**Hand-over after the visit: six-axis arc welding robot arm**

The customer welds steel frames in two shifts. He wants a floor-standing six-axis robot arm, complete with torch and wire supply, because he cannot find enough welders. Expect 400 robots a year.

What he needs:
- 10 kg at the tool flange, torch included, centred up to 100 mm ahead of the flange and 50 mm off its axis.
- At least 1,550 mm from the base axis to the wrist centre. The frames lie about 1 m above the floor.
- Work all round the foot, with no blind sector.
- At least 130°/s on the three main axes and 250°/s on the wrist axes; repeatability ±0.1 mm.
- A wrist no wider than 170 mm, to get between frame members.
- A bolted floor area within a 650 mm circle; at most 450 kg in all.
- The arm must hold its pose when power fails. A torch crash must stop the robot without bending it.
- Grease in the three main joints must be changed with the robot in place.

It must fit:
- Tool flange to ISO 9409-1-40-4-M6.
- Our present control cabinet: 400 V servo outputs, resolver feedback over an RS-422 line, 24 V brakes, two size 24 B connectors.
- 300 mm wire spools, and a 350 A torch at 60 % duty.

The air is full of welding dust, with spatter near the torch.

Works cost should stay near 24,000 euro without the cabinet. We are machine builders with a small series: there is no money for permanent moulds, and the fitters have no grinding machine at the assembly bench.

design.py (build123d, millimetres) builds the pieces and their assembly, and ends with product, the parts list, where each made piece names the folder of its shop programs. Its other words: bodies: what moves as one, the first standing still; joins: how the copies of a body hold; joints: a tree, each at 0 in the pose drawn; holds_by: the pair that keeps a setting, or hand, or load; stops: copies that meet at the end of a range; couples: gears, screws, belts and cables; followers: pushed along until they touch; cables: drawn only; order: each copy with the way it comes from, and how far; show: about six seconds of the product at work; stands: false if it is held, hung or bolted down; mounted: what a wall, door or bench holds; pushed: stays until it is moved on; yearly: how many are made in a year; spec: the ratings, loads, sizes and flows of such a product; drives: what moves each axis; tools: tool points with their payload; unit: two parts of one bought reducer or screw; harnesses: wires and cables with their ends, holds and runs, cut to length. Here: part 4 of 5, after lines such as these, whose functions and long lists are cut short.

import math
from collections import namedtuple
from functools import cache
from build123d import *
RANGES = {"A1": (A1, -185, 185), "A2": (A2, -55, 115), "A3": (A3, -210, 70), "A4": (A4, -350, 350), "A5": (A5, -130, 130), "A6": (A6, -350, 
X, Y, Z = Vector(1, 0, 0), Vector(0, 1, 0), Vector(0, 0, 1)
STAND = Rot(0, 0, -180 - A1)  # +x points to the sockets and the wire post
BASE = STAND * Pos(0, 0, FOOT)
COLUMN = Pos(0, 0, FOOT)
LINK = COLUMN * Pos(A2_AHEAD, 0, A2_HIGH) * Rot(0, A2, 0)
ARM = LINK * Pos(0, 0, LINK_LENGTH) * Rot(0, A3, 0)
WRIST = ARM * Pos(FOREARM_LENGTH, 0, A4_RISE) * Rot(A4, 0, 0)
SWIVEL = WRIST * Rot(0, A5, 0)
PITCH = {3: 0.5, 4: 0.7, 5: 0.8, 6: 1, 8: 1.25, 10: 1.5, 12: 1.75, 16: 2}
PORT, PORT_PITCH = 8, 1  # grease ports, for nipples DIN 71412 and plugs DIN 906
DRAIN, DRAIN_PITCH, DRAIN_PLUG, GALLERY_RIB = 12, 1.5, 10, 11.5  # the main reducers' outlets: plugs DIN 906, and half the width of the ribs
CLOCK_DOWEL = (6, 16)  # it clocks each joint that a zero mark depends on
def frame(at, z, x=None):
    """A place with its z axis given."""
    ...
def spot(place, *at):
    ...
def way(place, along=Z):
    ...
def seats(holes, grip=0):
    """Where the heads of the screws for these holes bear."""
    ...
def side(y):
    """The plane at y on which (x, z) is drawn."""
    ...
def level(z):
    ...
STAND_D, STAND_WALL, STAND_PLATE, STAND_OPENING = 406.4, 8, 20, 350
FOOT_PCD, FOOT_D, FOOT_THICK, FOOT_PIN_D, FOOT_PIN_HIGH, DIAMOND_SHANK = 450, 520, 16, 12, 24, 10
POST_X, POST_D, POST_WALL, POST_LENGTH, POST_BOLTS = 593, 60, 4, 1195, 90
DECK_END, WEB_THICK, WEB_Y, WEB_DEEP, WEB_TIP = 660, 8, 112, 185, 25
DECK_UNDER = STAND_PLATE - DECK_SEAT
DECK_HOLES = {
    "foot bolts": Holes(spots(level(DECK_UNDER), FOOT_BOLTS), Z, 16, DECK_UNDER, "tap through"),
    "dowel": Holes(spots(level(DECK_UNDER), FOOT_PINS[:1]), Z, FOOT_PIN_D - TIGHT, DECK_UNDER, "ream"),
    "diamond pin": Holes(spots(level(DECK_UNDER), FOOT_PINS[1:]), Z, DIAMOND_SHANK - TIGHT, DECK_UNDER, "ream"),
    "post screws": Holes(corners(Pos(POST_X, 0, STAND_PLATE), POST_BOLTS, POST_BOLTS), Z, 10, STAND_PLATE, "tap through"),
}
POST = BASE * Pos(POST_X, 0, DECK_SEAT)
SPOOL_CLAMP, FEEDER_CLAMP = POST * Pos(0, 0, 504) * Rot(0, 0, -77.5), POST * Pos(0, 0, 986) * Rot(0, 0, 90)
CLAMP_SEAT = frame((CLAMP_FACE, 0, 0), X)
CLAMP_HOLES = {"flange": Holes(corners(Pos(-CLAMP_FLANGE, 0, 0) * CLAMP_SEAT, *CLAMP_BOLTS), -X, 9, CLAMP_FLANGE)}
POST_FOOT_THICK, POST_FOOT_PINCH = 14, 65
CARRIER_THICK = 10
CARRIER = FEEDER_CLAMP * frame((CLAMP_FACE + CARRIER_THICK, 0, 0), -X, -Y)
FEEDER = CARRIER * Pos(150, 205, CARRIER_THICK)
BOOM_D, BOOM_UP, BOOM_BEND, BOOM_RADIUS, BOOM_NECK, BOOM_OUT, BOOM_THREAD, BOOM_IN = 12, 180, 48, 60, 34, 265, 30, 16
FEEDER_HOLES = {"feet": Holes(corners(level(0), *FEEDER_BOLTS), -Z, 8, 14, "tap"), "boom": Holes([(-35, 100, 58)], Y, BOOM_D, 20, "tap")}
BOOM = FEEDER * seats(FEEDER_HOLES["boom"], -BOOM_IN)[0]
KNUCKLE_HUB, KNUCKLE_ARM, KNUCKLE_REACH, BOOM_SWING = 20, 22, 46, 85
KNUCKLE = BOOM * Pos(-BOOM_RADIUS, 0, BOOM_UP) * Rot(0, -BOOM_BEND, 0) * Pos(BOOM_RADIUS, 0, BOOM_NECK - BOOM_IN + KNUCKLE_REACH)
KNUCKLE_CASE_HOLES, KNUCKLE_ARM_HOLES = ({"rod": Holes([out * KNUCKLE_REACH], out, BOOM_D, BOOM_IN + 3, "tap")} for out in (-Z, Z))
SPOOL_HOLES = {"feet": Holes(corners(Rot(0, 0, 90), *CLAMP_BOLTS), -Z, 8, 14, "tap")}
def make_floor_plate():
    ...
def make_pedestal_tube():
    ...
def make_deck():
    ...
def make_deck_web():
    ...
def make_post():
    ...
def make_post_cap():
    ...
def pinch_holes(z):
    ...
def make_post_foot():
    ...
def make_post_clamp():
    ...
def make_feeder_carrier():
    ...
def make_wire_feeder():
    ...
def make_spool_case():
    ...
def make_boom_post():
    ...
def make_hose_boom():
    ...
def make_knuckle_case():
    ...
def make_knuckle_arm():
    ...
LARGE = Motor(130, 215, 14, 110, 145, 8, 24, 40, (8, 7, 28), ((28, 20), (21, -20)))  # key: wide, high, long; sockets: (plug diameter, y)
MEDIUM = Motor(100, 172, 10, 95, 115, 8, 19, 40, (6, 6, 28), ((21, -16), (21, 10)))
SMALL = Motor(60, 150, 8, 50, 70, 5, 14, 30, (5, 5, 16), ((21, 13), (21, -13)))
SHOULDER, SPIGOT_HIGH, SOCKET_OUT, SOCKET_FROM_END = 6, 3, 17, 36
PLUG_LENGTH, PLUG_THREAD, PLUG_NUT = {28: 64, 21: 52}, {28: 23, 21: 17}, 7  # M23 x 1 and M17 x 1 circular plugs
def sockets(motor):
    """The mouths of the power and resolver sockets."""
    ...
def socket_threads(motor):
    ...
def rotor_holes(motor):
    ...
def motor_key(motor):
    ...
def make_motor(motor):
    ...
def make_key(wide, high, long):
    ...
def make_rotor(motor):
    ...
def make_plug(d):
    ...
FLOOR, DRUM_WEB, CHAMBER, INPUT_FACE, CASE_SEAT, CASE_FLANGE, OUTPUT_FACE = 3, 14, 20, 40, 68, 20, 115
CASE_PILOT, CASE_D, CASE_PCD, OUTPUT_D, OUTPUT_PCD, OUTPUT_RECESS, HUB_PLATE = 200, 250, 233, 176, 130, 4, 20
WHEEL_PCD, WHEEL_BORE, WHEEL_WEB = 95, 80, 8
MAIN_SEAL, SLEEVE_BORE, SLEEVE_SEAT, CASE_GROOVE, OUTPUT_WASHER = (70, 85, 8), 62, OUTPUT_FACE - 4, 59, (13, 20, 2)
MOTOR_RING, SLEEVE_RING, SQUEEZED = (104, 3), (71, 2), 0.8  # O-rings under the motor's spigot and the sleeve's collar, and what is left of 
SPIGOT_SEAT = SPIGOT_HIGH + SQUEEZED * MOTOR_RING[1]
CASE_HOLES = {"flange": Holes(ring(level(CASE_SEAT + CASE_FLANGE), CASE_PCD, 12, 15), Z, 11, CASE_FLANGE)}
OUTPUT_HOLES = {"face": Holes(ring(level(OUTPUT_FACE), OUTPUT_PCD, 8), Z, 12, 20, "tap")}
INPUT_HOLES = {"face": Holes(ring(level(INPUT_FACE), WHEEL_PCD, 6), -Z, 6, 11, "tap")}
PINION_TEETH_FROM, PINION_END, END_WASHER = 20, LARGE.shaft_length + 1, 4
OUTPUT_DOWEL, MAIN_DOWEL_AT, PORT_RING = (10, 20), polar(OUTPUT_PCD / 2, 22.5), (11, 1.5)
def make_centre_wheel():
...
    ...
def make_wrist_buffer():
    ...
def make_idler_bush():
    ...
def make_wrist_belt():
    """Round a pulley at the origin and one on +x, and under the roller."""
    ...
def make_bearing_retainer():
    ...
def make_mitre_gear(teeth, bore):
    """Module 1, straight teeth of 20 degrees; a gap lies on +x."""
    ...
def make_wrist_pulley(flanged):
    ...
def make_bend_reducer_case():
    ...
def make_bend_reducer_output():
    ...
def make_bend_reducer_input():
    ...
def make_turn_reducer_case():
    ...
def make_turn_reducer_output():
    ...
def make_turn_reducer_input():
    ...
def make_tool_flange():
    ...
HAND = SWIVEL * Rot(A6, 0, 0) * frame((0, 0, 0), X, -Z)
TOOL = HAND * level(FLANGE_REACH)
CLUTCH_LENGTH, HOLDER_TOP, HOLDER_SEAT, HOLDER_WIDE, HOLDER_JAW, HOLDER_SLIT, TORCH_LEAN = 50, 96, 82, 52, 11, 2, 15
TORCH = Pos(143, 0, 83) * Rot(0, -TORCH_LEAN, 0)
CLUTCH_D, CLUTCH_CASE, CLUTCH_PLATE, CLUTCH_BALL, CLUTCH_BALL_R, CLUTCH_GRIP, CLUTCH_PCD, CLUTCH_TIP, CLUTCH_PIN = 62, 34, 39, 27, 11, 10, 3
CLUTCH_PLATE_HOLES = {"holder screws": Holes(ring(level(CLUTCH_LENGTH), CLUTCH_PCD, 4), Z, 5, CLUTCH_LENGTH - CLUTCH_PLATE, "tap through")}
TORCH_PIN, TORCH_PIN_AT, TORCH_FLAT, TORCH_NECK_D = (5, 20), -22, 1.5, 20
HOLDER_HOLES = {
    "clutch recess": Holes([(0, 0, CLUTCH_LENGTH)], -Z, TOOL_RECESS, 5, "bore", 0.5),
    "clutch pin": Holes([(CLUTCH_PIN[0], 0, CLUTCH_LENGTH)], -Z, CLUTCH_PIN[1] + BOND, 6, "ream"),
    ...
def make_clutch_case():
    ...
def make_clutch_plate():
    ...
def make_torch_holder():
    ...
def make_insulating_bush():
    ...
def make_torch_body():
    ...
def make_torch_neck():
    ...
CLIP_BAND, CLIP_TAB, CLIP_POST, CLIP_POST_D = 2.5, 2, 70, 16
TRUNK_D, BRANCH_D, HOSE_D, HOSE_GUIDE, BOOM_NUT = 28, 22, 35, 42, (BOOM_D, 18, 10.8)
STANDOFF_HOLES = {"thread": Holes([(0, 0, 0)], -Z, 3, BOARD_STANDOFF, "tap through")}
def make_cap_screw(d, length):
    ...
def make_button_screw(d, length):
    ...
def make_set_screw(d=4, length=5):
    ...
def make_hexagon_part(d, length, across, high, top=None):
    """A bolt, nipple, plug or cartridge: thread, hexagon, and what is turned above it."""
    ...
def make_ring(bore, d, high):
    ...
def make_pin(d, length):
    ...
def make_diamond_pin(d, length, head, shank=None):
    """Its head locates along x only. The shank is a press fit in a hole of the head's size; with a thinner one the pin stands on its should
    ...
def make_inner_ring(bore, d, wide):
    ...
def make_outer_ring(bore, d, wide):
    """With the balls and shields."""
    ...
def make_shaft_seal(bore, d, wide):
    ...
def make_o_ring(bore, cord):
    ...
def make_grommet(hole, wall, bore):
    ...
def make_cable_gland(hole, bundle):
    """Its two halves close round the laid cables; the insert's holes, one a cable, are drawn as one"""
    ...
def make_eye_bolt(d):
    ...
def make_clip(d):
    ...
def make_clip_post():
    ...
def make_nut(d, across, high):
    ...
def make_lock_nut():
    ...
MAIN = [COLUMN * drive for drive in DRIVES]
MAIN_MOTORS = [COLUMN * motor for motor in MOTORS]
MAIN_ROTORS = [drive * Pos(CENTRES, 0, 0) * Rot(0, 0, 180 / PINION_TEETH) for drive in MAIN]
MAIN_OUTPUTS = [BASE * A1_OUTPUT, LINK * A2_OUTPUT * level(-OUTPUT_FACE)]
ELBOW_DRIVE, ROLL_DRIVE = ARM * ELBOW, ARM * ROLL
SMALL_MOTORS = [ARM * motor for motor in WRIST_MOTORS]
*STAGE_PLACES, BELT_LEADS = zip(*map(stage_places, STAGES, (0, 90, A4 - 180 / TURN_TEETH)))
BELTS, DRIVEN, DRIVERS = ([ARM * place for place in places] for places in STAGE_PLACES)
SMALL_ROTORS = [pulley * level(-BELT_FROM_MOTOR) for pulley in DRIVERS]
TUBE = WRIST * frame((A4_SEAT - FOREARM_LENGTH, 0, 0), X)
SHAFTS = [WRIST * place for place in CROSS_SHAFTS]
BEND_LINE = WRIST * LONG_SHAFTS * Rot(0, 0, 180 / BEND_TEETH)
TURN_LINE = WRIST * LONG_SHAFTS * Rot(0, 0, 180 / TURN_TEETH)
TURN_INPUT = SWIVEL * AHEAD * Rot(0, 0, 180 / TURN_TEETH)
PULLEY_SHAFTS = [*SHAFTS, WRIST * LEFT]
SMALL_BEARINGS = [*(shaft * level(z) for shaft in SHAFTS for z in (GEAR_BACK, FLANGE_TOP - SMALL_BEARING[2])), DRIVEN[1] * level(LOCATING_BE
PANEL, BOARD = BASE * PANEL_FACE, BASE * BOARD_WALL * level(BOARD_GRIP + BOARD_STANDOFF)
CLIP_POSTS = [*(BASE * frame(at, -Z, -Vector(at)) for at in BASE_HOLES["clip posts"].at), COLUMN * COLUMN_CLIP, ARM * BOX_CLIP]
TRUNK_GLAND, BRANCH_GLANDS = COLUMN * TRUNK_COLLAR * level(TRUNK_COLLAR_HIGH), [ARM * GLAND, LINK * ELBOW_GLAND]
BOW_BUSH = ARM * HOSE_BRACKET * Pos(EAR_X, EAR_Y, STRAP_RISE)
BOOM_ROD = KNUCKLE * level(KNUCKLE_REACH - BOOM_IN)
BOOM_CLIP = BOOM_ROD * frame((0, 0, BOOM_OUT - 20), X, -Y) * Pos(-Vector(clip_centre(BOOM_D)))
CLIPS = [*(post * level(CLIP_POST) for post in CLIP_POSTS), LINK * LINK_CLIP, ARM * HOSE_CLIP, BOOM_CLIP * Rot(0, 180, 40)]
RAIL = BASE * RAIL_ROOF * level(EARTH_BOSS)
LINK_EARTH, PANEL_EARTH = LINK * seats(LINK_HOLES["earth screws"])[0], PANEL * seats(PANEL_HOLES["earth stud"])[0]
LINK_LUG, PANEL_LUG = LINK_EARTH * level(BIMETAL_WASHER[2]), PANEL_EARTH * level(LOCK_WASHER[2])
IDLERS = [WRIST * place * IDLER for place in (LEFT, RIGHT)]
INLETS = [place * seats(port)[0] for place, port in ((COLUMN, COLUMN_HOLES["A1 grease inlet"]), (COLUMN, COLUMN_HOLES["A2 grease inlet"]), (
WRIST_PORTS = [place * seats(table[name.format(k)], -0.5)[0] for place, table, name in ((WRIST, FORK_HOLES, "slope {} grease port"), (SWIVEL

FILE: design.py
SPARE_THREADS = [place * at for place, table in ((COLUMN, COLUMN_HOLES), (ARM, HOUSING_HOLES)) for name in table if name.startswith("spare thread") for at in seats(table[name])]
HUB_SEATS = [*(output * at for output in MAIN_OUTPUTS for at in seats(OUTPUT_HOLES["face"], HUB_PLATE)), *(LINK * at for at in seats(LINK_HOLES["elbow screw seats"], -2))]
OUTPUT_DOWELS = [*((output * level(OUTPUT_FACE), MAIN_DOWEL_AT) for output in MAIN_OUTPUTS), (LINK * ELBOW_HUB, ELBOW_DOWEL_AT)]
CLAMPS = [(POST, POST_FOOT_PINCH), (SPOOL_CLAMP, 0), (FEEDER_CLAMP, 0)]
PLUGS = [[place * mouth for mouth in sockets(motor)] for place, motor in zip([*MAIN_MOTORS, ELBOW_DRIVE, *SMALL_MOTORS], (LARGE, LARGE, MEDIUM, SMALL, SMALL, SMALL))]
across = lambda z, length: frame((-length / 2, 0, z), X)
at_hubs = lambda name, grip=0: [place * seats(table[f"{hub} {name}"], grip)[0] for place, table, hub in ((BASE, BASE_HOLES, "output"), (LINK, LINK_HOLES, "shoulder"), (LINK, LINK_HOLES, "elbow"))]


def clocking(face, at, pin):
    """A diamond pin stands half out of a face, set across the radius: it clocks the joint and leaves the centring to the spigot."""
    return face * frame((*at, pin[1] / 2), -Z, Z.cross(Vector(at)))


def each(piece, places):
    return [place * piece for place in places]


def screwed(piece, places, holes, grip=0):
    """A copy in each of the holes, at each of the places."""
    return [place * at * piece for place in places for at in seats(holes, grip)]


if __name__ == "__main__":
    assembly = Compound(children=[
        STAND * make_floor_plate(),  # Floor plate-1
        STAND * level(STAND_PLATE) * make_pedestal_tube(),  # Pedestal tube-1
        BASE * level(-DECK_UNDER) * make_deck(),  # Deck-1
        *each(make_deck_web(), [BASE * frame((0, y, -DECK_UNDER), -Y) for y in (-WEB_Y, WEB_Y + WEB_THICK)]),  # Deck web
        BASE * seats(BASE_HOLES["dowels"], -FOOT_PIN_HIGH)[0] * make_pin(FOOT_PIN_D, 40),  # Foot dowel-1
        BASE * seats(BASE_HOLES["dowels"], -FOOT_PIN_HIGH)[1] * make_diamond_pin(FOOT_PIN_D, 40, FOOT_PIN_HIGH, DIAMOND_SHANK),  # Diamond pin-1
        *screwed(make_ring(17, 30, 3), [BASE], BASE_HOLES["foot bolt seats"], -1),  # Foot washer
        *screwed(make_hexagon_part(16, 35, 24, 10), [BASE], BASE_HOLES["foot bolt seats"], 2),  # Foot bolt
        POST * make_post_foot(),  # Post foot-1
        *screwed(make_cap_screw(10, 30), [BASE * level(-DECK_UNDER)], DECK_HOLES["post screws"], POST_FOOT_THICK),  # Post foot screw
        POST * make_post(),  # Post-1
        POST * level(POST_LENGTH) * make_post_cap(),  # Post cap-1
        *each(make_post_clamp(), [SPOOL_CLAMP, FEEDER_CLAMP]),  # Post clamp
        *[place * at * make_cap_screw(8, 25) for place, z in CLAMPS for at in seats(pinch_holes(z)["clear"])],  # Pinch screw
        *screwed(make_cap_screw(8, 20), [SPOOL_CLAMP, FEEDER_CLAMP], CLAMP_HOLES["flange"]),  # Clamp screw
        SPOOL_CLAMP * CLAMP_SEAT * Rot(0, 0, 90) * make_spool_case(),  # Spool case-1
        CARRIER * make_feeder_carrier(),  # Feeder carrier-1
        FEEDER * make_wire_feeder(),  # Wire feeder-1
        *screwed(make_cap_screw(8, 20), [FEEDER], FEEDER_HOLES["feet"], CARRIER_THICK),  # Feeder screw
        BOOM * make_boom_post(),  # Boom post-1
        KNUCKLE * make_knuckle_case(),  # Knuckle case-1
        KNUCKLE * make_knuckle_arm(),  # Knuckle arm-1
        BOOM_ROD * make_hose_boom(),  # Hose boom-1
        *each(make_nut(*BOOM_NUT), [BOOM * level(BOOM_IN), KNUCKLE * level(-KNUCKLE_REACH - BOOM_NUT[2]), KNUCKLE * level(KNUCKLE_REACH)]),  # Boom nut

        BASE * make_base(),  # Base-1
        BASE * make_stop_runner(),  # Stop runner-1
        *each(make_track_buffer(), [BASE * level(TRACK_FLOOR + TRACK_WIDE / 2) * Rot(0, 0, TRACK_AT + a) for a in (-TRACK_HALF, RUNNER_SWING + RUNNER_HALF)]),  # Track buffer
        BASE * level(TRACK_TOP) * make_track_cover(),  # Track cover-1
        *screwed(make_cap_screw(6, 20), [BASE], BASE_HOLES["track screws"], TRACK_COVER),  # Track screw
        BASE * level(SKIRT_FROM) * make_skirt(),  # Skirt-1
        *[BASE * seats(holes, SKIRT_THICK)[0] * make_button_screw(4, 8) for holes in SKIRT_HOLES],  # Skirt screw
        *screwed(make_pin(*CLOCK_DOWEL), [BASE], BASE_HOLES["gauge dowels"], -CLOCK_DOWEL[1] / 2),  # Gauge dowel
        BASE * level(GAUGE_SEAT) * make_gauge_bracket(),  # Gauge bracket-1
        *screwed(make_cap_screw(8, 30), [BASE], BASE_HOLES["gauge screws"], GAUGE_FOOT),  # Gauge screw
        *screwed(make_gauge_cartridge(), [BASE * level(GAUGE_SEAT)], GAUGE_HOLES["cartridge"]),  # Gauge cartridge
        PANEL * make_socket_panel(),  # Socket panel-1
        *screwed(make_button_screw(5, 10), [BASE], BASE_HOLES["panel screws"], PANEL_THICK),  # Panel screw
        *each(make_panel_socket(), [PANEL * place for place in SOCKET_PLACES]),  # Panel socket
        *screwed(make_cap_screw(4, 8), [PANEL], PANEL_HOLES["socket screws"], SOCKET_FLANGE),  # Socket screw
        *each(make_cable_hood(), [PANEL * place * level(SOCKET_HIGH) for place in SOCKET_PLACES]),  # Cable hood
        RAIL * make_earth_rail(),  # Earth rail-1
        *screwed(make_cap_screw(6, 16), [RAIL], RAIL_HOLES["screws"], LOCK_WASHER[2]),  # Rail screw
        *screwed(make_ring(*TERMINAL_WASHER), [RAIL], RAIL_HOLES["terminals"], EARTH_LUG),  # Terminal washer
        *screwed(make_cap_screw(5, 10), [RAIL], RAIL_HOLES["terminals"], EARTH_LUG + TERMINAL_WASHER[2]),  # Terminal screw
        LINK_EARTH * make_ring(*BIMETAL_WASHER),  # Bimetal washer-1
        *each(make_ring(*LOCK_WASHER), [*(RAIL * at for at in seats(RAIL_HOLES["screws"])), LINK_LUG * level(EARTH_LUG), PANEL_EARTH]),  # Earth lock washer
        LINK_LUG * level(EARTH_LUG + LOCK_WASHER[2]) * make_cap_screw(6, 12),  # Earth screw-1
        PANEL_LUG * level(EARTH_LUG) * make_cap_screw(6, 20),  # Earth stud-1
        PANEL_EARTH * level(-PANEL_THICK) * Rot(180, 0, 0) * make_lock_nut(),  # Earth nut-1
        BOARD * make_resolver_board(),  # Resolver board-1
        *each(make_nut(3, 5.5, BOARD_STANDOFF), [BOARD * Pos(x, y, -BOARD_STANDOFF) for x, y in BOARD_SCREWS]),  # Standoff
        *each(make_button_screw(3, 6), [BOARD * Pos(x, y, BOARD_THICK) for x, y in BOARD_SCREWS]),  # Board screw
        *screwed(make_ring(*CONTACT_WASHER), [BASE], BASE_HOLES["board screws"]),  # Contact washer
        *screwed(make_cap_screw(3, 14), [BASE], BASE_HOLES["board screws"], CONTACT_WASHER[2]),  # Standoff screw

        COLUMN * make_column(),  # Column-1
        *each(make_shaft_seal(*MAIN_SEAL), [drive * level(CHAMBER - MAIN_SEAL[2]) for drive in MAIN]),  # Main seal
        *each(make_main_reducer_case(), MAIN),  # Main reducer case
        *each(make_main_reducer_input(), MAIN),  # Main reducer input
        *each(make_main_reducer_output(), MAIN_OUTPUTS),  # Main reducer output
        *each(make_o_ring(195, 3), [drive * level(CASE_GROOVE) for drive in MAIN]),  # Main O-ring
        *screwed(make_cap_screw(10, 35), MAIN, CASE_HOLES["flange"]),  # Case screw
        *each(make_centre_wheel(), MAIN),  # Centre wheel
        *screwed(make_cap_screw(6, 16), MAIN, INPUT_HOLES["face"], WHEEL_WEB),  # Wheel screw
        *each(make_centre_sleeve(), MAIN_OUTPUTS),  # Centre sleeve
        *each(make_o_ring(*SLEEVE_RING), [output * level(SLEEVE_SEAT - SQUEEZED * SLEEVE_RING[1] / 2) for output in MAIN_OUTPUTS]),  # Sleeve O-ring
        *each(make_diamond_pin(*OUTPUT_DOWEL, OUTPUT_DOWEL[1] / 2), [clocking(face, at, OUTPUT_DOWEL) for face, at in OUTPUT_DOWELS]),  # Output dowel
        *each(make_o_ring(*PORT_RING), at_hubs("port ring", -SQUEEZED * PORT_RING[1] / 2)),  # Port O-ring
        *each(make_ring(*OUTPUT_WASHER), HUB_SEATS),  # Output washer
        *each(make_cap_screw(12, 35), [seat * level(OUTPUT_WASHER[2]) for seat in HUB_SEATS]),  # Output screw
        *each(make_o_ring(*MOTOR_RING), [motor * level((SPIGOT_HIGH + SPIGOT_SEAT) / 2) for motor in MAIN_MOTORS]),  # Motor O-ring
        *each(make_motor(LARGE), MAIN_MOTORS),  # Main motor
        *each(make_rotor(LARGE), MAIN_ROTORS),  # Main rotor
        *each(make_key(*LARGE.key), [rotor * motor_key(LARGE) for rotor in MAIN_ROTORS]),  # Main key
        *each(make_pinion(), MAIN_ROTORS),  # Pinion
        *each(make_ring(8.4, 30, END_WASHER), [rotor * level(PINION_END) for rotor in MAIN_ROTORS]),  # Pinion washer
        *each(make_button_screw(8, 16), [rotor * level(PINION_END + END_WASHER) for rotor in MAIN_ROTORS]),  # Pinion screw
        *[COLUMN * at * make_cap_screw(8, 25) for axis in ("A1", "A2") for at in seats(COLUMN_HOLES[f"{axis} motor screws"], LARGE.flange)],  # Motor screw
        *each(make_hexagon_part(PORT, 5.5, 9, 3, [(4.5, 6.5), (6.5, 10.5)]), INLETS),  # Grease nipple
        *each(make_set_screw(DRAIN, DRAIN_PLUG), at_hubs("grease outlet", -1)),  # Outlet plug
        *each(make_set_screw(PORT, 8), WRIST_PORTS),  # Wrist plug
        WRIST * LEVEL_PORT * level(-3) * make_set_screw(DRAIN, DRAIN_PLUG),  # Level plug
        *each(make_button_screw(5, 8), SPARE_THREADS),  # Blind screw
        COLUMN * seats(COLUMN_HOLES["eye thread"])[0] * make_eye_bolt(10),  # Eye bolt-1
        COLUMN * GUIDE * make_cable_guide(),  # Cable guide-1
        *screwed(make_button_screw(4, 10), [COLUMN], COLUMN_HOLES["guide screws"], GUIDE_FLANGE),  # Guide screw
        COLUMN * TRUNK_COLLAR * make_trunk_collar(),  # Trunk collar-1
        *screwed(make_cap_screw(5, 20), [COLUMN], COLUMN_HOLES["collar screws"], TRUNK_COLLAR_GRIP),  # Collar screw
        TRUNK_GLAND * make_cable_gland(TRUNK_HOLE, TRUNK_D),  # Trunk gland-1
        *screwed(make_cap_screw(5, 16), [COLUMN * TRUNK_COLLAR], TRUNK_COLLAR_HOLES["gland screws"], GLAND_FLANGE),  # Trunk gland screw

        LINK * make_link_arm(),  # Link arm-1
        LINK * side(LINK_LOW[1] + LINK_PAD + COVER_THICK).location * make_shoulder_cover(),  # Shoulder cover-1
        LINK * side(ELBOW_GLAND.position.Y).location * make_elbow_cover(),  # Elbow cover-1
        LINK * side(ELBOW_GLAND.position.Y).location * make_elbow_end_cover(),  # Elbow end cover-1
        *screwed(make_button_screw(5, 10), [LINK], LINK_HOLES["lower cover screws"], COVER_THICK),  # Cover screw
        *screwed(make_button_screw(5, 12), [LINK], LINK_HOLES["upper cover screws"], UPPER_THICK),  # Elbow cover screw
        *screwed(make_elbow_dog(), [LINK], LINK_HOLES["elbow dog"]),  # Elbow dog
        *each(make_buffer(A2_BUFFER_HIGH), [COLUMN * place for place in A2_BUFFERS]),  # Shoulder buffer
        *each(make_buffer(A3_BUFFER_HIGH), [ARM * place for place in A3_BUFFERS]),  # Elbow buffer
        *screwed(make_cap_screw(6, 20), [COLUMN], COLUMN_HOLES["buffer screws"], BUFFER_GRIP),  # Buffer screw
        *screwed(make_cap_screw(6, 20), [ARM], HOUSING_HOLES["buffer screws"], BUFFER_GRIP),  # Buffer screw

        ARM * make_forearm_housing(),  # Forearm housing-1
        ELBOW_DRIVE * make_motor_adapter(),  # Motor adapter-1
        ELBOW_DRIVE * level(ELBOW_CUP - ELBOW_SEAL[2]) * make_shaft_seal(*ELBOW_SEAL),  # Elbow seal-1
        ELBOW_DRIVE * make_elbow_reducer_case(),  # Elbow reducer case-1
        LINK * ELBOW_HUB * level(-ELBOW_OUTPUT) * make_elbow_reducer_output(),  # Elbow reducer output-1
        ELBOW_DRIVE * make_elbow_reducer_input(),  # Elbow reducer input-1
        ELBOW_DRIVE * level(ELBOW_GROOVE) * make_o_ring(155, 3),  # Elbow O-ring-1
        *screwed(make_cap_screw(8, 65), [ARM], HOUSING_HOLES["reducer screws"], ELBOW_CASE + ELBOW_FLANGE - ELBOW_SEAT),  # Elbow case screw
        ELBOW_DRIVE * make_motor(MEDIUM),  # Elbow motor-1
        ELBOW_DRIVE * make_rotor(MEDIUM),  # Elbow rotor-1
        ELBOW_DRIVE * motor_key(MEDIUM) * make_key(*MEDIUM.key),  # Elbow key-1
        ELBOW_DRIVE * level(SUN_END) * make_ring(*BONDED_SEAL),  # Bonded washer-1
        ELBOW_DRIVE * level(SUN_END + BONDED_SEAL[2]) * make_cap_screw(6, 40),  # Input gear screw-1
        *screwed(make_cap_screw(8, 20), [ELBOW_DRIVE], ADAPTER_HOLES["motor screws"], MEDIUM.flange),  # Elbow motor screw
        ARM * make_lid_gasket(),  # Lid gasket-1
        ARM * make_lid(),  # Lid-1
        *[ARM * at * make_button_screw(5, 10) for name, holes in HOUSING_HOLES.items() if name.startswith("lid") for at in seats(holes, LID_GASKET + LID_THICK)],  # Lid screw
        *screwed(make_eye_bolt(16), [ARM], HOUSING_HOLES["lifting thread"]),  # Lifting eye
        *screwed(make_hexagon_part(16, 7, 20, 5), [ARM], HOUSING_HOLES["spare ports"]),  # Blanking plug
        *screwed(make_grommet(40, BOX_WALL, 13), [ARM], HOUSING_HOLES["elbow cable hole"], -BOX_WALL),  # Elbow grommet
        *each(make_cable_gland(GLAND_HOLE, BRANCH_D), BRANCH_GLANDS),  # Cable gland
        *each(make_cap_screw(5, 12), [BRANCH_GLANDS[1] * Pos(x, y, GLAND_FLANGE) for x, y in gland_screws(GLAND_HOLE)]),  # Elbow gland screw
        *screwed(make_cap_screw(5, 20), [ARM], HOUSING_HOLES["gland screws"], GLAND_FLANGE),  # Gland screw

        *each(make_motor_bracket(), SMALL_MOTORS),  # Motor bracket
        *each(make_cap_screw(5, 20), [motor * frame(Vector(at) + X * BRACKET_THICK, X) for motor in SMALL_MOTORS for at in BRACKET_HOLES["foot"].at]),  # Bracket screw
        *each(make_motor(SMALL), SMALL_MOTORS),  # Wrist motor
        *each(make_rotor(SMALL), SMALL_ROTORS),  # Wrist rotor
        *each(make_nut_plate(), [motor * level(BRACKET_THICK) for motor in SMALL_MOTORS]),  # Nut plate
        *screwed(make_cap_screw(5, 20), SMALL_MOTORS, NUT_PLATE_HOLES["threads"], SMALL.flange),  # Wrist motor screw
        *each(make_key(*SMALL.key), [rotor * motor_key(SMALL) for rotor in SMALL_ROTORS]),  # Wrist key
        *each(make_motor_pulley(), DRIVERS),  # Motor pulley
        *screwed(make_set_screw(), DRIVERS, MOTOR_PULLEY_HOLES["set screw"], 5 - (MOTOR_PULLEY_HUB - SMALL.shaft) / 2),  # Set screw
        BEND_LINE * BEND_KEY_SEAT * level(BEND_KEY[1] + 5) * make_set_screw(),  # Set screw-4
        DRIVEN[0] * make_roll_pulley(),  # Roll pulley-1
        DRIVEN[1] * make_bend_pulley(),  # Bend pulley-1
        *screwed(make_cap_screw(3, 12), [DRIVEN[1]], BEND_PULLEY_HOLES["screw holes"]),  # Hub clamp screw
        DRIVEN[2] * make_turn_pulley(),  # Turn pulley-1
        DRIVEN[2] * frame((0, 0, -HALF_FACE), -Z) * make_ring(*TURN_WASHER),  # End washer-1
        DRIVEN[2] * frame((0, 0, -HALF_FACE - TURN_WASHER[2]), -Z) * make_cap_screw(3, 8),  # End screw-1
        BELTS[0] * make_belt(STAGES[0].teeth, MOTOR_PULLEY, STAGES[0].belt, BELT_LEADS[0]),  # Roll belt-1
        BELTS[1] * make_belt(STAGES[1].teeth, MOTOR_PULLEY, STAGES[1].belt, BELT_LEADS[1]),  # Bend belt-1
        BELTS[2] * make_belt(STAGES[2].teeth, MOTOR_PULLEY, STAGES[2].belt, BELT_LEADS[2]),  # Turn belt-1
        ROLL_DRIVE * make_roll_reducer_case(),  # Roll reducer case-1
        TUBE * make_roll_reducer_output(),  # Roll reducer output-1
        DRIVEN[0] * level(A4_SEAT - STAGES[0].x) * make_roll_reducer_input(),  # Roll reducer input-1
        *screwed(make_cap_screw(5, 25), [ARM], HOUSING_HOLES["roll screws"], ROLL_FLANGE),  # Roll case screw

        *screwed(make_cap_screw(4, 16), [DRIVEN[0] * level(A4_SEAT - STAGES[0].x)], ROLL_INPUT_HOLES["face"], PULLEY_FACE),  # Roll pulley screw
        BEND_LINE * level(RACE_SEAT) * make_needle_race(*REAR_RACE),  # Rear bearing inner-1
        DRIVEN[0] * level(-PULLEY_FACE / 2) * make_needle_bearing(*REAR_BEARING),  # Rear bearing outer-1

        TUBE * make_tube_hub(),  # Tube hub-1
        TUBE * make_forearm_tube(),  # Forearm tube-1
        *each(make_pin(*CLOCK_DOWEL), [TUBE * seats(TUBE_HOLES[f"{end} dowel"], -CLOCK_DOWEL[1] / 2)[0] for end in ("hub", "wrist")]),  # Tube dowel
        *screwed(make_cap_screw(6, 20), [TUBE], HUB_HOLES["tube screw seats"], -HUB_SCREW_SEAT),  # Hub screw
        *screwed(make_cap_screw(5, 25), [TUBE], ROLL_OUTPUT_HOLES["face"], HUB_END - ROLL_OUTPUT),  # Roll output screw
        WRIST * make_wrist_fork(),  # Wrist fork-1
        *screwed(make_cap_screw(6, 25), [TUBE], TUBE_HOLES["wrist screws"], NECK_GRIP),  # Neck screw
        BEND_LINE * make_bend_shaft(),  # Bend shaft-1
        TURN_LINE * make_turn_shaft(),  # Turn shaft-1
        *each(make_needle_bearing(*NEEDLE), [BEND_LINE * level(z) for z in NEEDLES]),  # Needle bearing
        BEND_LINE * BEND_KEY_SEAT * make_key(*BEND_KEY),  # Bend key-1
        TURN_LINE * TURN_KEY_SEAT * make_key(*TURN_KEY),  # Turn key-1
        BEND_LINE * level(NECK_SEAT) * make_inner_ring(*NECK_BEARING),  # Neck bearing inner-1
        BEND_LINE * level(NECK_SEAT) * make_outer_ring(*NECK_BEARING),  # Neck bearing outer-1
        *each(make_circlip(CIRCLIP_THICK, CIRCLIP_GROOVE, CIRCLIP_BACK, CIRCLIP_LUG, CIRCLIP_GAP, CIRCLIP_EYE), [BEND_LINE * level(z) for z in CIRCLIPS]),  # Shaft circlip
        BEND_LINE * level(TUBE_GEAR_BACK) * make_ring(*BEND_SHIM),  # Bend shim-1
        TURN_LINE * level(TURN_SHOULDER) * make_ring(*TURN_SHIM),  # Turn shim-1
        WRIST * frame((NECK_NOSE, 0, 0), -X) * make_bearing_retainer(),  # Bearing retainer-1
        *screwed(make_cap_screw(3, 10), [WRIST], FORK_HOLES["retainer screws"], RETAINER_THICK),  # Retainer screw
        BEND_LINE * make_mitre_gear(BEND_TEETH, BEND_SHAFT_D),  # Bend shaft gear-1
        SHAFTS[0] * make_mitre_gear(BEND_TEETH, CROSS_SHAFT_D),  # Bend cross gear-1
        TURN_LINE * make_mitre_gear(TURN_TEETH, TURN_SHAFT_D),  # Turn shaft gear-1
        *each(make_mitre_gear(TURN_TEETH, CROSS_SHAFT_D), [*SHAFTS[1:], TURN_INPUT]),  # Turn gear
        *each(make_bearing_cartridge(), SHAFTS[:2]),  # Bearing cartridge
        *screwed(make_cap_screw(3, 10), SHAFTS[:2], CARTRIDGE_HOLES["screw holes"]),  # Cartridge screw
        *each(make_cross_shaft(), SHAFTS),  # Cross shaft
        *each(make_inner_ring(*SMALL_BEARING), SMALL_BEARINGS),  # Small bearing inner
        *each(make_outer_ring(*SMALL_BEARING), SMALL_BEARINGS),  # Small bearing outer
        *each(make_wrist_pulley(flanged=True), [shaft * level(WRIST_BELT_AT) for shaft in PULLEY_SHAFTS[:2]]),  # Flanged pulley
        *each(make_wrist_pulley(flanged=False), [shaft * level(WRIST_BELT_AT) for shaft in PULLEY_SHAFTS[2:]]),  # Plain pulley
        *each(make_ring(1.2, PIN_D, PULLEY_PIN), [shaft * across(WRIST_BELT_AT, PULLEY_PIN) for shaft in PULLEY_SHAFTS]),  # Pulley pin
        *each(make_ring(1.2, PIN_D, PIN_LENGTH), [shaft * across(GEAR_PIN, PIN_LENGTH) for shaft in (*SHAFTS, TURN_INPUT, TURN_LINE)]),  # Gear pin
        *each(make_wrist_belt(), [shaft * level(WRIST_BELT_AT) for shaft in SHAFTS[:2]]),  # Wrist belt
        *[WRIST * seats(FORK_HOLES[f"slope {k} buffer"])[0] * make_wrist_buffer() for k in (1, 2)],  # Wrist buffer
        *each(make_idler_bush(), IDLERS),  # Idler bush
        *each(make_inner_ring(*IDLER_BEARING), [idler * level(IDLER_FOOT) for idler in IDLERS]),  # Idler bearing inner
        *each(make_outer_ring(*IDLER_BEARING), [idler * level(IDLER_FOOT) for idler in IDLERS]),  # Idler bearing outer
        *screwed(make_button_screw(4, 25), IDLERS, IDLER_HOLES["screw hole"]),  # Idler screw
        *each(make_wrist_cap(), [WRIST * place * level(CHEEK_OUT) for place in (LEFT, RIGHT)]),  # Wrist cap
        *screwed(make_cap_screw(3, 16), [WRIST * place * level(CHEEK_OUT) for place in (LEFT, RIGHT)], CAP_HOLES["screw seats"], -3.2),  # Cap screw
        *screwed(make_button_screw(5, 8), [WRIST * place * level(CHEEK_OUT) for place in (LEFT, RIGHT)], CAP_HOLES["hub thread"]),  # Cap hub screw
        WRIST * LEFT * make_bend_reducer_case(),  # Bend reducer case-1
        SWIVEL * LEFT * make_bend_reducer_output(),  # Bend reducer output-1
        WRIST * LEFT * make_bend_reducer_input(),  # Bend reducer input-1
        *screwed(make_cap_screw(3, 10), [WRIST], FORK_HOLES["reducer screws"], FLANGE_TOP - CHEEK_FLOOR),  # Bend case screw

        SWIVEL * make_swivel_housing(),  # Swivel housing-1
        *screwed(make_cap_screw(5, 12), [SWIVEL * LEFT], BEND_OUTPUT_HOLES["face"], SWIVEL_WEB),  # Bend output screw
        WRIST * RIGHT * level(CHEEK_FLOOR - SWIVEL_BEARING[2]) * make_inner_ring(*SWIVEL_BEARING),  # Swivel bearing inner-1
        WRIST * RIGHT * level(CHEEK_FLOOR - SWIVEL_BEARING[2]) * make_outer_ring(*SWIVEL_BEARING),  # Swivel bearing outer-1
        SWIVEL * RIGHT * make_trunnion(),  # Trunnion-1
        *screwed(make_cap_screw(4, 25), [SWIVEL * RIGHT], TRUNNION_HOLES["screw seats"], -4.5),  # Trunnion screw
        SWIVEL * AHEAD * make_turn_reducer_case(),  # Turn reducer case-1
        HAND * make_turn_reducer_output(),  # Turn reducer output-1
        TURN_INPUT * make_turn_reducer_input(),  # Turn reducer input-1
        *each(make_cap_screw(3, 12), [SWIVEL * at for at in seats(SWIVEL_HOLES["reducer screws"], TURN_FLANGE)[1:-1]]),  # Turn case screw
        SWIVEL * AHEAD * level(ZERO_BLOCK_FROM) * make_zero_block(),  # Zero block-1
        *screwed(make_cap_screw(3, 50), [SWIVEL * AHEAD * level(ZERO_BLOCK_FROM)], ZERO_BLOCK_HOLES["screw holes"]),  # Zero block screw
        *screwed(make_pin(*DRIVE_DOWEL), [HAND], FLANGE_HOLES["dowel holes"], -DRIVE_DOWEL[1] / 2),  # Drive dowel
        HAND * make_tool_flange(),  # Tool flange-1
        *screwed(make_cap_screw(4, 16), [HAND], TURN_OUTPUT_HOLES["face"], FLANGE_WEB),  # Flange screw
        clocking(TOOL, (TOOL_PCD / 2, 0), TOOL_PIN) * make_diamond_pin(*TOOL_PIN, TOOL_PIN[1] / 2),  # Flange dowel-1
        TOOL * make_clutch_case(),  # Clutch case-1
        TOOL * make_clutch_plate(),  # Clutch plate-1
        *screwed(make_cap_screw(6, 20), [HAND], FLANGE_HOLES["tool screws"], CLUTCH_GRIP),  # Clutch screw
        TOOL * make_torch_holder(),  # Torch holder-1
        TOOL * TORCH * Pos(TORCH_PIN_AT, 0, -HOLDER_JAW - 8) * make_pin(*TORCH_PIN),  # Torch pin-1
        *screwed(make_cap_screw(5, 40), [TOOL], CLUTCH_PLATE_HOLES["holder screws"], HOLDER_SEAT - CLUTCH_LENGTH),  # Holder screw
        *screwed(make_cap_screw(6, 40), [TOOL], HOLDER_HOLES["pinch screw hole"]),  # Torch screw
        TOOL * TORCH * make_insulating_bush(),  # Insulating bush-1
        TOOL * TORCH * make_torch_body(),  # Torch body-1
        TOOL * TORCH * make_torch_neck(),  # Torch neck-1

        *each(make_plug(28), [power for power, _ in PLUGS[:2]]),  # Large plug
        *each(make_plug(21), [PLUGS[0][1], PLUGS[1][1], *PLUGS[2]]),  # Small plug
        *each(make_clip_post(), CLIP_POSTS),  # Clip post
        *each(make_clip(TRUNK_D), CLIPS[:3]),  # Trunk clip
        *each(make_clip(BRANCH_D), CLIPS[3:5]),  # Branch clip
        ARM * HOSE_BRACKET * make_hose_bracket(),  # Hose bracket-1
        *screwed(make_cap_screw(6, 20), [ARM], HOUSING_HOLES["hose bracket"], STRAP_THICK),  # Hose bracket screw
        BOW_BUSH * make_bow_bush(),  # Bow bush-1
        BOW_BUSH * level(BOW_GROOVE_AT) * make_circlip(*BOW_CIRCLIP),  # Bush circlip-1
        CLIPS[5] * make_clip(HOSE_D),  # Hose clip-1
        CLIPS[6] * make_clip(HOSE_GUIDE),  # Hose guide-1
        BOOM_CLIP * make_clip(BOOM_D),  # Boom clip-1
        BOOM_CLIP * level(CLIP_TAB) * make_lock_nut(),  # Clip nut-1
        *each(make_cap_screw(6, 80), [clip * level(CLIP_TAB) for clip in CLIPS[:4]]),  # Clip post screw
        *each(make_cap_screw(6, 12), [clip * level(CLIP_TAB) for clip in CLIPS[4:]]),  # Clip screw
    ])


# ---------------------------------------------------------------- the product
def some(name, first, last=None):
    """Copies by name: so many from the first, or from one number to another."""
    return [f"{name}-{k}" for k in (range(first, last + 1) if last else range(1, first + 1))]


def made(material, finish, *names, **more):
    return {name: {"folder": name.lower().replace(" ", "_"), "material": material, "finish": finish, **more} for name in names}


def bought(what, *names, **more):
    return {name: {"bought": what, **more} for name in names}


def unit(what, name, finish, grams, holes=None, material="steel", threads=()):
    tapped = [h for h in (holes or {}).values() if h.kind.startswith("tap")]
    threads = [*threads, *({"male": False, "d": h.d, "pitch": PITCH[h.d], "from": Vector(at), "to": Vector(at) - h.out * h.depth} for h in tapped for at in h.at)]
    return bought(what, name, material=material, finish=finish, grams=grams, **({"threads": threads} if threads else {}))


def screw_in(what, name, finish, grams, d, length, material="steel", fine=0):
    return bought(what, name, material=material, finish=finish, grams=grams, threads=[{"male": True, "d": d, "pitch": fine or PITCH[d], "from": [0, 0, 0], "to": [0, 0, -length]}])


def rod_thread(end):
    return {"male": True, "d": BOOM_D, "pitch": PITCH[BOOM_D], "from": end.position, "to": spot(end, 0, 0, BOOM_THREAD)}


def coupling_nut(d):
    return {"male": False, "d": PLUG_THREAD[d], "pitch": 1, "from": [0, 0, -PLUG_NUT], "to": [0, 0, 0]}


def hinge(name, on, place, moves=None):
    span = {"range": [limit - RANGES[name][0] for limit in RANGES[name][1:]]} if name in RANGES else {}
    return {"name": name, "type": "hinge", "on": on, "moves": moves or name, "at": place.position, "axis": way(place), **span}


def put(names, place=None, along=Z, travel=60):
    return {"put": [names] if isinstance(names, str) else names, **({"from": way(place, along), "travel": travel} if place else {})}


def led(names, place, *moves):
    return {"put": [names] if isinstance(names, str) else names, "path": [way(place, move) for move in moves]}


def group(name, *parts):
    return {"group": name, "steps": list(parts)}


def rings(name, k=1):
    return [f"{name} bearing inner-{k}", f"{name} bearing outer-{k}"]


def reducer(name, k=1, parts=("case", "output", "input")):
    return [f"{name} reducer {part}-{k}" for part in parts]


def main_drive_steps(k):
    """Sleeve and dowel are pressed in on the bench, while a ring anvil can still bear on the output's back."""
    drive, axis = MAIN[k - 1], f"A{k}"
    return [
        put(f"Main seal-{k}", drive, Z, 130),
        group(
            f"{axis} reducer", put(reducer("Main", k, ("output", "case", "input"))), put(f"Sleeve O-ring-{k}", drive, Z, 80), put(f"Centre sleeve-{k}", drive, Z, 130), put(f"Output dowel-{k}", drive),
            put(f"Main O-ring-{k}", drive, -Z), put(f"Centre wheel-{k}", drive, -Z), put(some("Wheel screw", 6 * k - 5, 6 * k), drive, -Z),
        ),
        put(f"@{axis} reducer", drive, Z, 130), put(some("Case screw", 12 * k - 11, 12 * k), drive, Z, 80),
        group(f"{axis} motor", put([f"Main motor-{k}", f"Main rotor-{k}"]), put(f"Main key-{k}", MAIN_ROTORS[k - 1], X, 100), put(f"Pinion-{k}", drive), put(f"Pinion washer-{k}", drive), put(f"Pinion screw-{k}", drive)),
        put("Grease nipple-2", drive, -Z, 200) if k == 2 else led("Grease nipple-1", COLUMN, Z * 15, Y * -200),
        put(f"Motor O-ring-{k}", drive, -Z, 220), put(f"@{axis} motor", drive, -Z, 320), put(some("Motor screw", 4 * k - 3, 4 * k), drive, -Z, 300),
    ]


def cartridge_steps(k, holder, gear, pulley):
    shaft = SHAFTS[k - 1]
    return group(
        f"cartridge {k}", put(holder), put(rings("Small", 2 * k - 1), shaft, -Z), put(rings("Small", 2 * k), shaft), put(f"Cross shaft-{k}", shaft),
        put(gear, shaft, -Z), put(f"Gear pin-{k}", shaft, X), put(pulley, shaft), put(f"Pulley pin-{k}", shaft, X),
    )


def wrist_motor_steps(k):
    rotor = SMALL_ROTORS[k - 1]
    return [
        put(f"Motor bracket-{k}", ARM, -Y, 220), put(some("Bracket screw", 2 * k - 1, 2 * k), ARM, -Y, 220), put(f"Nut plate-{k}", ARM, -Y, 220),
        group(f"A{k + 3} motor", put([f"Wrist motor-{k}", f"Wrist rotor-{k}"]), put(f"Wrist key-{k}", rotor, X), put(f"Motor pulley-{k}", rotor), put(f"Set screw-{k}", rotor, Y)),
        led(f"@A{k + 3} motor", ARM, X * -40, Y * -220), led(some("Wrist motor screw", 4 * k - 3, 4 * k), ARM, X * -230, Y * -220),
    ]


def clip_steps(k, clip):
    return [put(copy, CLIP_POSTS[k - 1], Z, 220) for copy in (f"Clip post-{k}", clip, f"Clip post screw-{k}")]


def along(body, place, *points):
    return [[body, spot(place, *at), way(place, Vector(heading).normalized())] for at, heading in points]


ORANGE, YELLOW, GREY, BLACK = "#f57a0e paint", "#fba01a paint", "#5c5c62 paint", "black paint"
MAIN_REDUCER = "hollow cycloidal reducer size 100C with main bearings, 36.75 to 1, 980 N m, peak 2450"
ELBOW_REDUCER = "cycloidal reducer size 40E with main bearings and input gear, 121 to 1, 412 N m, peak 1029"
ROLL_REDUCER = "strain wave reducer, hollow unit size 32 with crossed roller bearing for 580 N m of tilt, 80 to 1, 118 N m, peak 304"
BEND_REDUCER = "strain wave reducer, short unit size 20 with input shaft and crossed roller bearing, 80 to 1, 34 N m, peak 74"
TURN_REDUCER = "strain wave reducer, short unit size 17 with input shaft and crossed roller bearing, 50 to 1, 16 N m, peak 34"
MAIN_MOTOR = "AC servo motor 130 square, 400 V 2.5 kW, 8 N m, peak 24, 5.6 A, 3500 rpm, resolver, winding temperature sensor PT1000, 24 V brake 13 N m, with shaft oil seal"
ELBOW_MOTOR = "AC servo motor 100 square, 400 V 1.1 kW, 3.5 N m, peak 10, 2.7 A, 3500 rpm, resolver, winding temperature sensor PT1000, 24 V brake 6 N m"
WRIST_MOTOR = "AC servo motor 60 square, 400 V 0.4 kW, 1.27 N m, peak 3.8, 1.4 A, 6000 rpm, resolver, winding temperature sensor PT1000, 24 V brake 1.5 N m"
TORCH_UNIT = "MIG robot torch 350 A with indexed insulating bush and 45 degree neck"
CLUTCH_UNIT = "torch collision clutch for ISO 9409-1-40-4-M6, self-resetting, gives way at 15 N m, with break switch 24 V"
KNUCKLE_UNIT = "spring torque hinge for hose booms, two M12 sockets, preload 12 N m, 85 degrees between stops"
CONNECTOR = "heavy-duty connector set size 24 B: bulkhead housing with locking levers, hood with gland, 46-pin crimp inserts, 500 V 16 A"

PIECES = {
    **made("mild steel S235", GREY, "Floor plate", "Pedestal tube", "Deck", "Deck web", "Post"),
    **made("mild steel S235", BLACK, "Feeder carrier"),
    **made("alloy steel 42CrMo4", "zinc steel", "Boom post", threads=[rod_thread(Pos()), rod_thread(BOOM.inverse() * KNUCKLE * seats(KNUCKLE_CASE_HOLES["rod"], -BOOM_IN)[0])]),
    **made("alloy steel 42CrMo4", "zinc steel", "Hose boom", threads=[rod_thread(Pos())]),
    **made("cast iron", GREY, "Base"),
    **made("aluminium A356", ORANGE, "Column", "Link arm", "Forearm housing"),  # the foundry treats these and the fork to T6
    **made("aluminium A356", "aluminium", "Wrist fork"),
    **made("aluminium 5052-H32", ORANGE, "Shoulder cover", "Elbow cover", "Elbow end cover"),
    **made("aluminium 5052-H32", BLACK, "Hose bracket"),
    **made("aluminium 5052-H32", YELLOW, "Lid"),
    **made("aluminium 6061-T6", YELLOW, "Forearm tube", "Tube hub"),
    **made("aluminium 6061-T6", GREY, "Gauge bracket"),
    **made("aluminium 6061-T6", "aluminium", "Motor adapter", "Motor bracket", "Roll pulley", "Bend pulley", "Turn pulley", "Wrist cap", "Swivel housing", "Zero block", "Torch holder", "Clip post", "Trunk collar"),
    **made("brass C360", "nickel", "Earth rail"),
    **made("stainless steel 304", "stainless steel", "Skirt", "Bearing retainer"),
    **made("steel DC01", GREY, "Socket panel"),
    **made("alloy steel 42CrMo4", "steel", "Centre wheel", "Pinion", "Cross shaft", "Bend shaft", "Tool flange"),  # hardened and tempered before they are cut
    **made("hardened shaft steel", "steel", "Turn shaft"),
    **made("steel C45", "steel", "Centre sleeve", "Bearing cartridge", "Trunnion", "Idler bush"),
    **made("steel C45", "blackened steel", "Stop runner", "Elbow dog"),
    **made("mild steel S235", "zinc steel", "Track cover", "Nut plate"),
    **made("rubber NBR", "black rubber", "Lid gasket"),
    **made("PA12", "#4a4642 plastic", "Cable guide"),
    **made("FR4", "green plastic", "Resolver board"),
    **made("acetal (POM)", "black plastic", "Bow bush"),
    **unit(MAIN_REDUCER, "Main reducer case", "grey steel", 6700),
    **unit(MAIN_REDUCER, "Main reducer output", "bright steel", 11400, OUTPUT_HOLES),
    **unit(MAIN_REDUCER, "Main reducer input", "bright steel", 1400, INPUT_HOLES),
    **unit(ELBOW_REDUCER, "Elbow reducer case", "grey steel", 3400),
    **unit(ELBOW_REDUCER, "Elbow reducer output", "bright steel", 5700, ELBOW_OUTPUT_HOLES),
    **unit(ELBOW_REDUCER, "Elbow reducer input", "bright steel", 200),
    **unit(ROLL_REDUCER, "Roll reducer case", "grey steel", 3060),
    **unit(ROLL_REDUCER, "Roll reducer output", "bright steel", 900, ROLL_OUTPUT_HOLES),
    **unit(ROLL_REDUCER, "Roll reducer input", "bright steel", 400, ROLL_INPUT_HOLES),
    **unit(BEND_REDUCER, "Bend reducer case", "grey steel", 380),
    **unit(BEND_REDUCER, "Bend reducer output", "bright steel", 230, BEND_OUTPUT_HOLES),
    **unit(BEND_REDUCER, "Bend reducer input", "bright steel", 90),
    **unit(TURN_REDUCER, "Turn reducer case", "grey steel", 380),
    **unit(TURN_REDUCER, "Turn reducer output", "bright steel", 170, TURN_OUTPUT_HOLES),
    **unit(TURN_REDUCER, "Turn reducer input", "bright steel", 80),
    **unit(MAIN_MOTOR, "Main motor", BLACK, 7600, threads=socket_threads(LARGE)),
    **unit(MAIN_MOTOR, "Main rotor", "bright steel", 2900, rotor_holes(LARGE)),
    **unit(ELBOW_MOTOR, "Elbow motor", BLACK, 3900, threads=socket_threads(MEDIUM)),
    **unit(ELBOW_MOTOR, "Elbow rotor", "bright steel", 1300, rotor_holes(MEDIUM)),
    **unit(WRIST_MOTOR, "Wrist motor", BLACK, 1350),
    **unit(WRIST_MOTOR, "Wrist rotor", "bright steel", 350),
    **unit("parallel key DIN 6885 A 8x7x28", "Main key", "steel", 11),
    **unit("parallel key DIN 6885 A 6x6x28", "Elbow key", "steel", 7),
    **unit("parallel key DIN 6885 A 5x5x16", "Wrist key", "steel", 3),
    **unit("parallel key DIN 6885 A 3x3x10", "Bend key", "steel", 0.7),
    **unit("parallel key DIN 6885 A 2x2x12", "Turn key", "steel", 0.4),
    **unit("timing pulley HTD 3M, 40 teeth, 9 mm belt, flanged, bore 14 with keyway", "Motor pulley", "aluminium", 45, MOTOR_PULLEY_HOLES, "aluminium"),
    **unit("timing pulley HTD 3M, 32 teeth, 9 mm belt, flanged, bore 8 with pin hole", "Flanged pulley", "aluminium", 20, None, "aluminium"),
    **unit("timing pulley HTD 3M, 32 teeth, 9 mm belt, no flanges, bore 8 with pin hole", "Plain pulley", "aluminium", 19, None, "aluminium"),
    **unit("timing belt HTD 345-3M-9", "Roll belt", "black rubber", 7, None, "rubber"),
    **unit("timing belt HTD 318-3M-9", "Bend belt", "black rubber", 6, None, "rubber"),
    **unit("timing belt HTD 252-3M-9", "Turn belt", "black rubber", 5, None, "rubber"),
    **unit("timing belt HTD 264-3M-9", "Wrist belt", "black rubber", 5, None, "rubber"),
    **unit("stock mitre gear, module 1, 30 teeth, hardened, bore 17 with keyway", "Bend shaft gear", "blackened steel", 70, TUBE_GEAR_HOLES, "hardened steel"),
    **unit("stock mitre gear, module 1, 30 teeth, hardened, bore 8", "Bend cross gear", "blackened steel", 26, None, "hardened steel"),
    **unit("stock mitre gear, module 1, 20 teeth, hardened, bore 10", "Turn shaft gear", "blackened steel", 15, None, "hardened steel"),
    **unit("stock mitre gear, module 1, 20 teeth, hardened, bore 8", "Turn gear", "blackened steel", 18, None, "hardened steel"),
    **unit("spring pin ISO 8752 2x16", "Gear pin", "blackened steel", 0.3, None, "spring steel"),
    **unit("spring pin ISO 8752 2x24", "Pulley pin", "blackened steel", 0.4, None, "spring steel"),
    # All ball bearings have rubbing seals on both sides (2RS): they keep the gear grease from the belts
    **bought("BEARING 688", "Small bearing inner", "Small bearing outer"),
    **unit("double row ball bearing 3901, 12 x 24 x 10, sealed", "Idler bearing inner", "bright steel", 6),
    **unit("double row ball bearing 3901, 12 x 24 x 10, sealed", "Idler bearing outer", "bright steel", 11),
    **bought("BEARING 6003", "Neck bearing inner", "Neck bearing outer"),
    **unit("thin section ball bearing 6810, 50 x 65 x 7, sealed, clearance C3", "Swivel bearing inner", "bright steel", 20),
    **unit("thin section ball bearing 6810, 50 x 65 x 7, sealed, clearance C3", "Swivel bearing outer", "bright steel", 32),
    **unit("drawn cup needle bearing HK1012-2RS, 10 x 14 x 12, sealed and greased", "Needle bearing", "bright steel", 4.5),
    **unit("needle roller bearing RNA4903-2RS, 22 x 30 x 13, sealed and greased", "Rear bearing outer", "bright steel", 22),
    **unit("needle bearing inner ring IR 17 x 22 x 16, hardened and ground", "Rear bearing inner", "bright steel", 19, None, "hardened steel"),
    **unit("shaft circlip DIN 471 17 x 1, groove 16.2 x 1.1", "Shaft circlip", "blackened steel", 0.8, None, "spring steel"),
    **unit("shaft circlip DIN 471 50 x 2, groove 47 x 2.15", "Bush circlip", "blackened steel", 10, None, "spring steel"),
    **unit("shim ring 17 x 24 x 1, steel, DIN 988; thickness chosen at fitting", "Bend shim", "steel", 1.8),
    **unit("shim ring 8 x 12 x 1, steel; thickness chosen at fitting, 0.2 to 1.8 in steps of 0.05", "Turn shim", "steel", 0.5),
    **unit("shaft end washer 3.2 x 12 x 1.5, tempered", "End washer", "zinc steel", 1.2),
    **unit("rotary shaft seal 70 x 85 x 8, NBR", "Main seal", "black rubber", 25, None, "rubber NBR"),
    **unit("rotary shaft seal 30 x 47 x 7, NBR", "Elbow seal", "black rubber", 12, None, "rubber NBR"),
    **bought("ORING 195x3", "Main O-ring"),
    **bought("ORING 155x3", "Elbow O-ring"),
    **bought("ORING 104x3", "Motor O-ring"),
    **bought("ORING 71x2", "Sleeve O-ring"),
    **bought("ORING 11x1.5", "Port O-ring"),
    **unit("bonded seal M6, 6.7 x 11 x 1, nitrile, 400 bar", "Bonded washer", "zinc steel", 0.4),
    **unit("polyurethane buffer rod 32 x 80, 90 Shore A", "Track buffer", "black plastic", 72, None, "TPU"),
    **unit("polyurethane buffer block 60 x 40 x 38, 90 Shore A, counterbored for M6", "Shoulder buffer", "black plastic", 105, None, "TPU"),
    **unit("polyurethane buffer block 60 x 40 x 22, 90 Shore A, counterbored for M6", "Elbow buffer", "black plastic", 60, None, "TPU"),
    **screw_in("polyurethane buffer 15 x 10, 90 Shore A, with stud M4 x 10", "Wrist buffer", "black plastic", 4, 4, 10, "TPU"),
    **unit("split cable gland for a 52 hole, two-screw flange, slit insert for thirteen cables, IP65", "Trunk gland", "black plastic", 75, None, "PA6"),
    **unit("slit rubber grommet for a 40 hole in a 7 wall, bore 13", "Elbow grommet", "black rubber", 14, None, "rubber"),
    **unit("split cable gland for a 44 hole, two-screw flange, slit insert for eight cables, IP65", "Cable gland", "black plastic", 55, None, "PA6"),
    **screw_in("blanking plug M16", "Blanking plug", "black plastic", 4, 16, 7, "PA6"),
    **screw_in("straight cone nipple M8x1 for grease, spanner 9, 16 long", "Grease nipple", "zinc steel", 4.4, PORT, 5.5, fine=PORT_PITCH),
    **screw_in("taper screw plug DIN906 M12x1.5, steel, hexagon socket 6", "Outlet plug", "blackened steel", 7, DRAIN, DRAIN_PLUG, fine=DRAIN_PITCH),
    **screw_in("taper screw plug DIN906 M12x1.5, steel, hexagon socket 6", "Level plug", "blackened steel", 7, DRAIN, DRAIN_PLUG, fine=DRAIN_PITCH),
    **screw_in("taper screw plug DIN906 M8x1, steel, hexagon socket 4", "Wrist plug", "blackened steel", 2.5, PORT, 8, fine=PORT_PITCH),
    **screw_in("eye bolt DIN 580 M10", "Eye bolt", "zinc steel", 110, 10, 17),  # for 230 kg: it lifts column and base, not the whole robot
    **screw_in("eye bolt DIN 580 M16", "Lifting eye", "zinc steel", 280, 16, 27),  # for 700 kg: the whole robot hangs level from it with A2 at -20 and A3 at 20
    **screw_in("zeroing gauge cartridge M12 with cap", "Gauge cartridge", "steel", 45, 12, 26),
    **unit("cushioned P-clip DIN 3016, 28 x 15", "Trunk clip", "black plastic", 24),
    **unit("cushioned P-clip DIN 3016, 22 x 15", "Branch clip", "black plastic", 19),
    **unit("cushioned P-clip DIN 3016, 35 x 15", "Hose clip", "black plastic", 28),
    **unit("plain nylon P-clip 42 x 18", "Hose guide", "black plastic", 9, None, "PA6"),
    **unit("cushioned P-clip DIN 3016, 12 x 15", "Boom clip", "black plastic", 13),
    **unit("M23 power plug, 8 pins, 630 V", "Large plug", "nickel", 120, threads=[coupling_nut(28)]),
    **unit("M17 circular plug, coded; insert of 8 pins, 630 V, for a motor, of 12 for a resolver", "Small plug", "nickel", 60, threads=[coupling_nut(21)]),
    **unit(CONNECTOR, "Panel socket", "light grey paint", 380, None, "aluminium"),
    **unit(CONNECTOR, "Cable hood", "light grey paint", 450, None, "aluminium"),
    **unit("tube connector, foot clamp for 60 tube", "Post foot", "aluminium", 900, pinch_holes(POST_FOOT_PINCH), "aluminium"),
    **unit("tube connector, flange clamp for 60 tube", "Post clamp", "aluminium", 800, pinch_holes(0), "aluminium"),

    **unit("wire spool case for 300 spools, with braked hub", "Spool case", "#6a686a plastic", 2600, SPOOL_HOLES, "ABS"),
    **unit("four-roll welding wire feeder, 42 V", "Wire feeder", BLACK, 5200, FEEDER_HOLES, "aluminium"),
    **unit(TORCH_UNIT, "Torch body", "black plastic", 600, None, "brass"),
    **unit(TORCH_UNIT, "Insulating bush", "#a8323a plastic", 65, None, "bakelite"),
    **unit(TORCH_UNIT, "Torch neck", "copper", 450, None, "copper"),
    **unit(CLUTCH_UNIT, "Clutch case", "aluminium", 300, None, "aluminium"),
    **unit(CLUTCH_UNIT, "Clutch plate", "aluminium", 130, CLUTCH_PLATE_HOLES, "aluminium"),
    **unit(KNUCKLE_UNIT, "Knuckle case", "blackened steel", 420, KNUCKLE_CASE_HOLES),
    **unit(KNUCKLE_UNIT, "Knuckle arm", "blackened steel", 260, KNUCKLE_ARM_HOLES),
    **unit("hexagon standoff M3x10, tapped through", "Standoff", "brass", 1.6, STANDOFF_HOLES, "brass"),
    **unit("heavy washer 8.4 x 30 x 4, tempered", "Pinion washer", "zinc steel", 20),
    **unit("hardened washer ISO 7092, 13 x 20 x 2, 300 HV", "Output washer", "blackened steel", 2.8),
    **unit("toothed lock washer DIN 6797 A 6.4", "Earth lock washer", "zinc steel", 0.3),
    **unit("toothed lock washer DIN 6797 A 5.3", "Terminal washer", "zinc steel", 0.2),
    **unit("toothed lock washer DIN 6797 A 3.2", "Contact washer", "zinc steel", 0.05),
    **unit("copper-clad aluminium washer 6.5 x 15 x 1", "Bimetal washer", "copper", 0.6, None, "aluminium"),
    **unit("ribbed end plug for 60 x 4 tube", "Post cap", "#5c5c62 plastic", 14, None, "HDPE"),
    **unit("shouldered diamond dowel pin, head 12 g6, shank 10 m6, hardened and ground", "Diamond pin", "bright steel", 24),
    **unit("straight diamond dowel pin 10 x 20, head 10 long, shank s6, hardened and ground", "Output dowel", "bright steel", 10),
    **unit("straight diamond dowel pin 6 x 12, head 6 long, shank u6, hardened and ground", "Flange dowel", "bright steel", 2.2),
    **bought("ISO2338 12x40", "Foot dowel"),
    **bought("ISO2338 6x16", "Gauge dowel", "Tube dowel"),
    **bought("ISO2338 5x12", "Drive dowel"),
    **bought("ISO2338 5x20", "Torch pin"),
    **bought("ISO7089 M16", "Foot washer"),
    **bought("ISO4032 M12", "Boom nut"),
    **bought("ISO7040 M6", "Clip nut", "Earth nut"),
    **bought("ISO4017 M16x35", "Foot bolt"),
    # Cap screws are of class 12.9; all screws in the arm but the earth screws go in with medium thread locker
    **bought("ISO4026 M4x5", "Set screw"),
    **bought("ISO7380 M3x6", "Board screw"),
    **bought("ISO7380 M4x8", "Skirt screw", finish="stainless steel"),
    **bought("ISO7380 M4x10", "Guide screw"),
    **bought("ISO7380 M4x25", "Idler screw"),
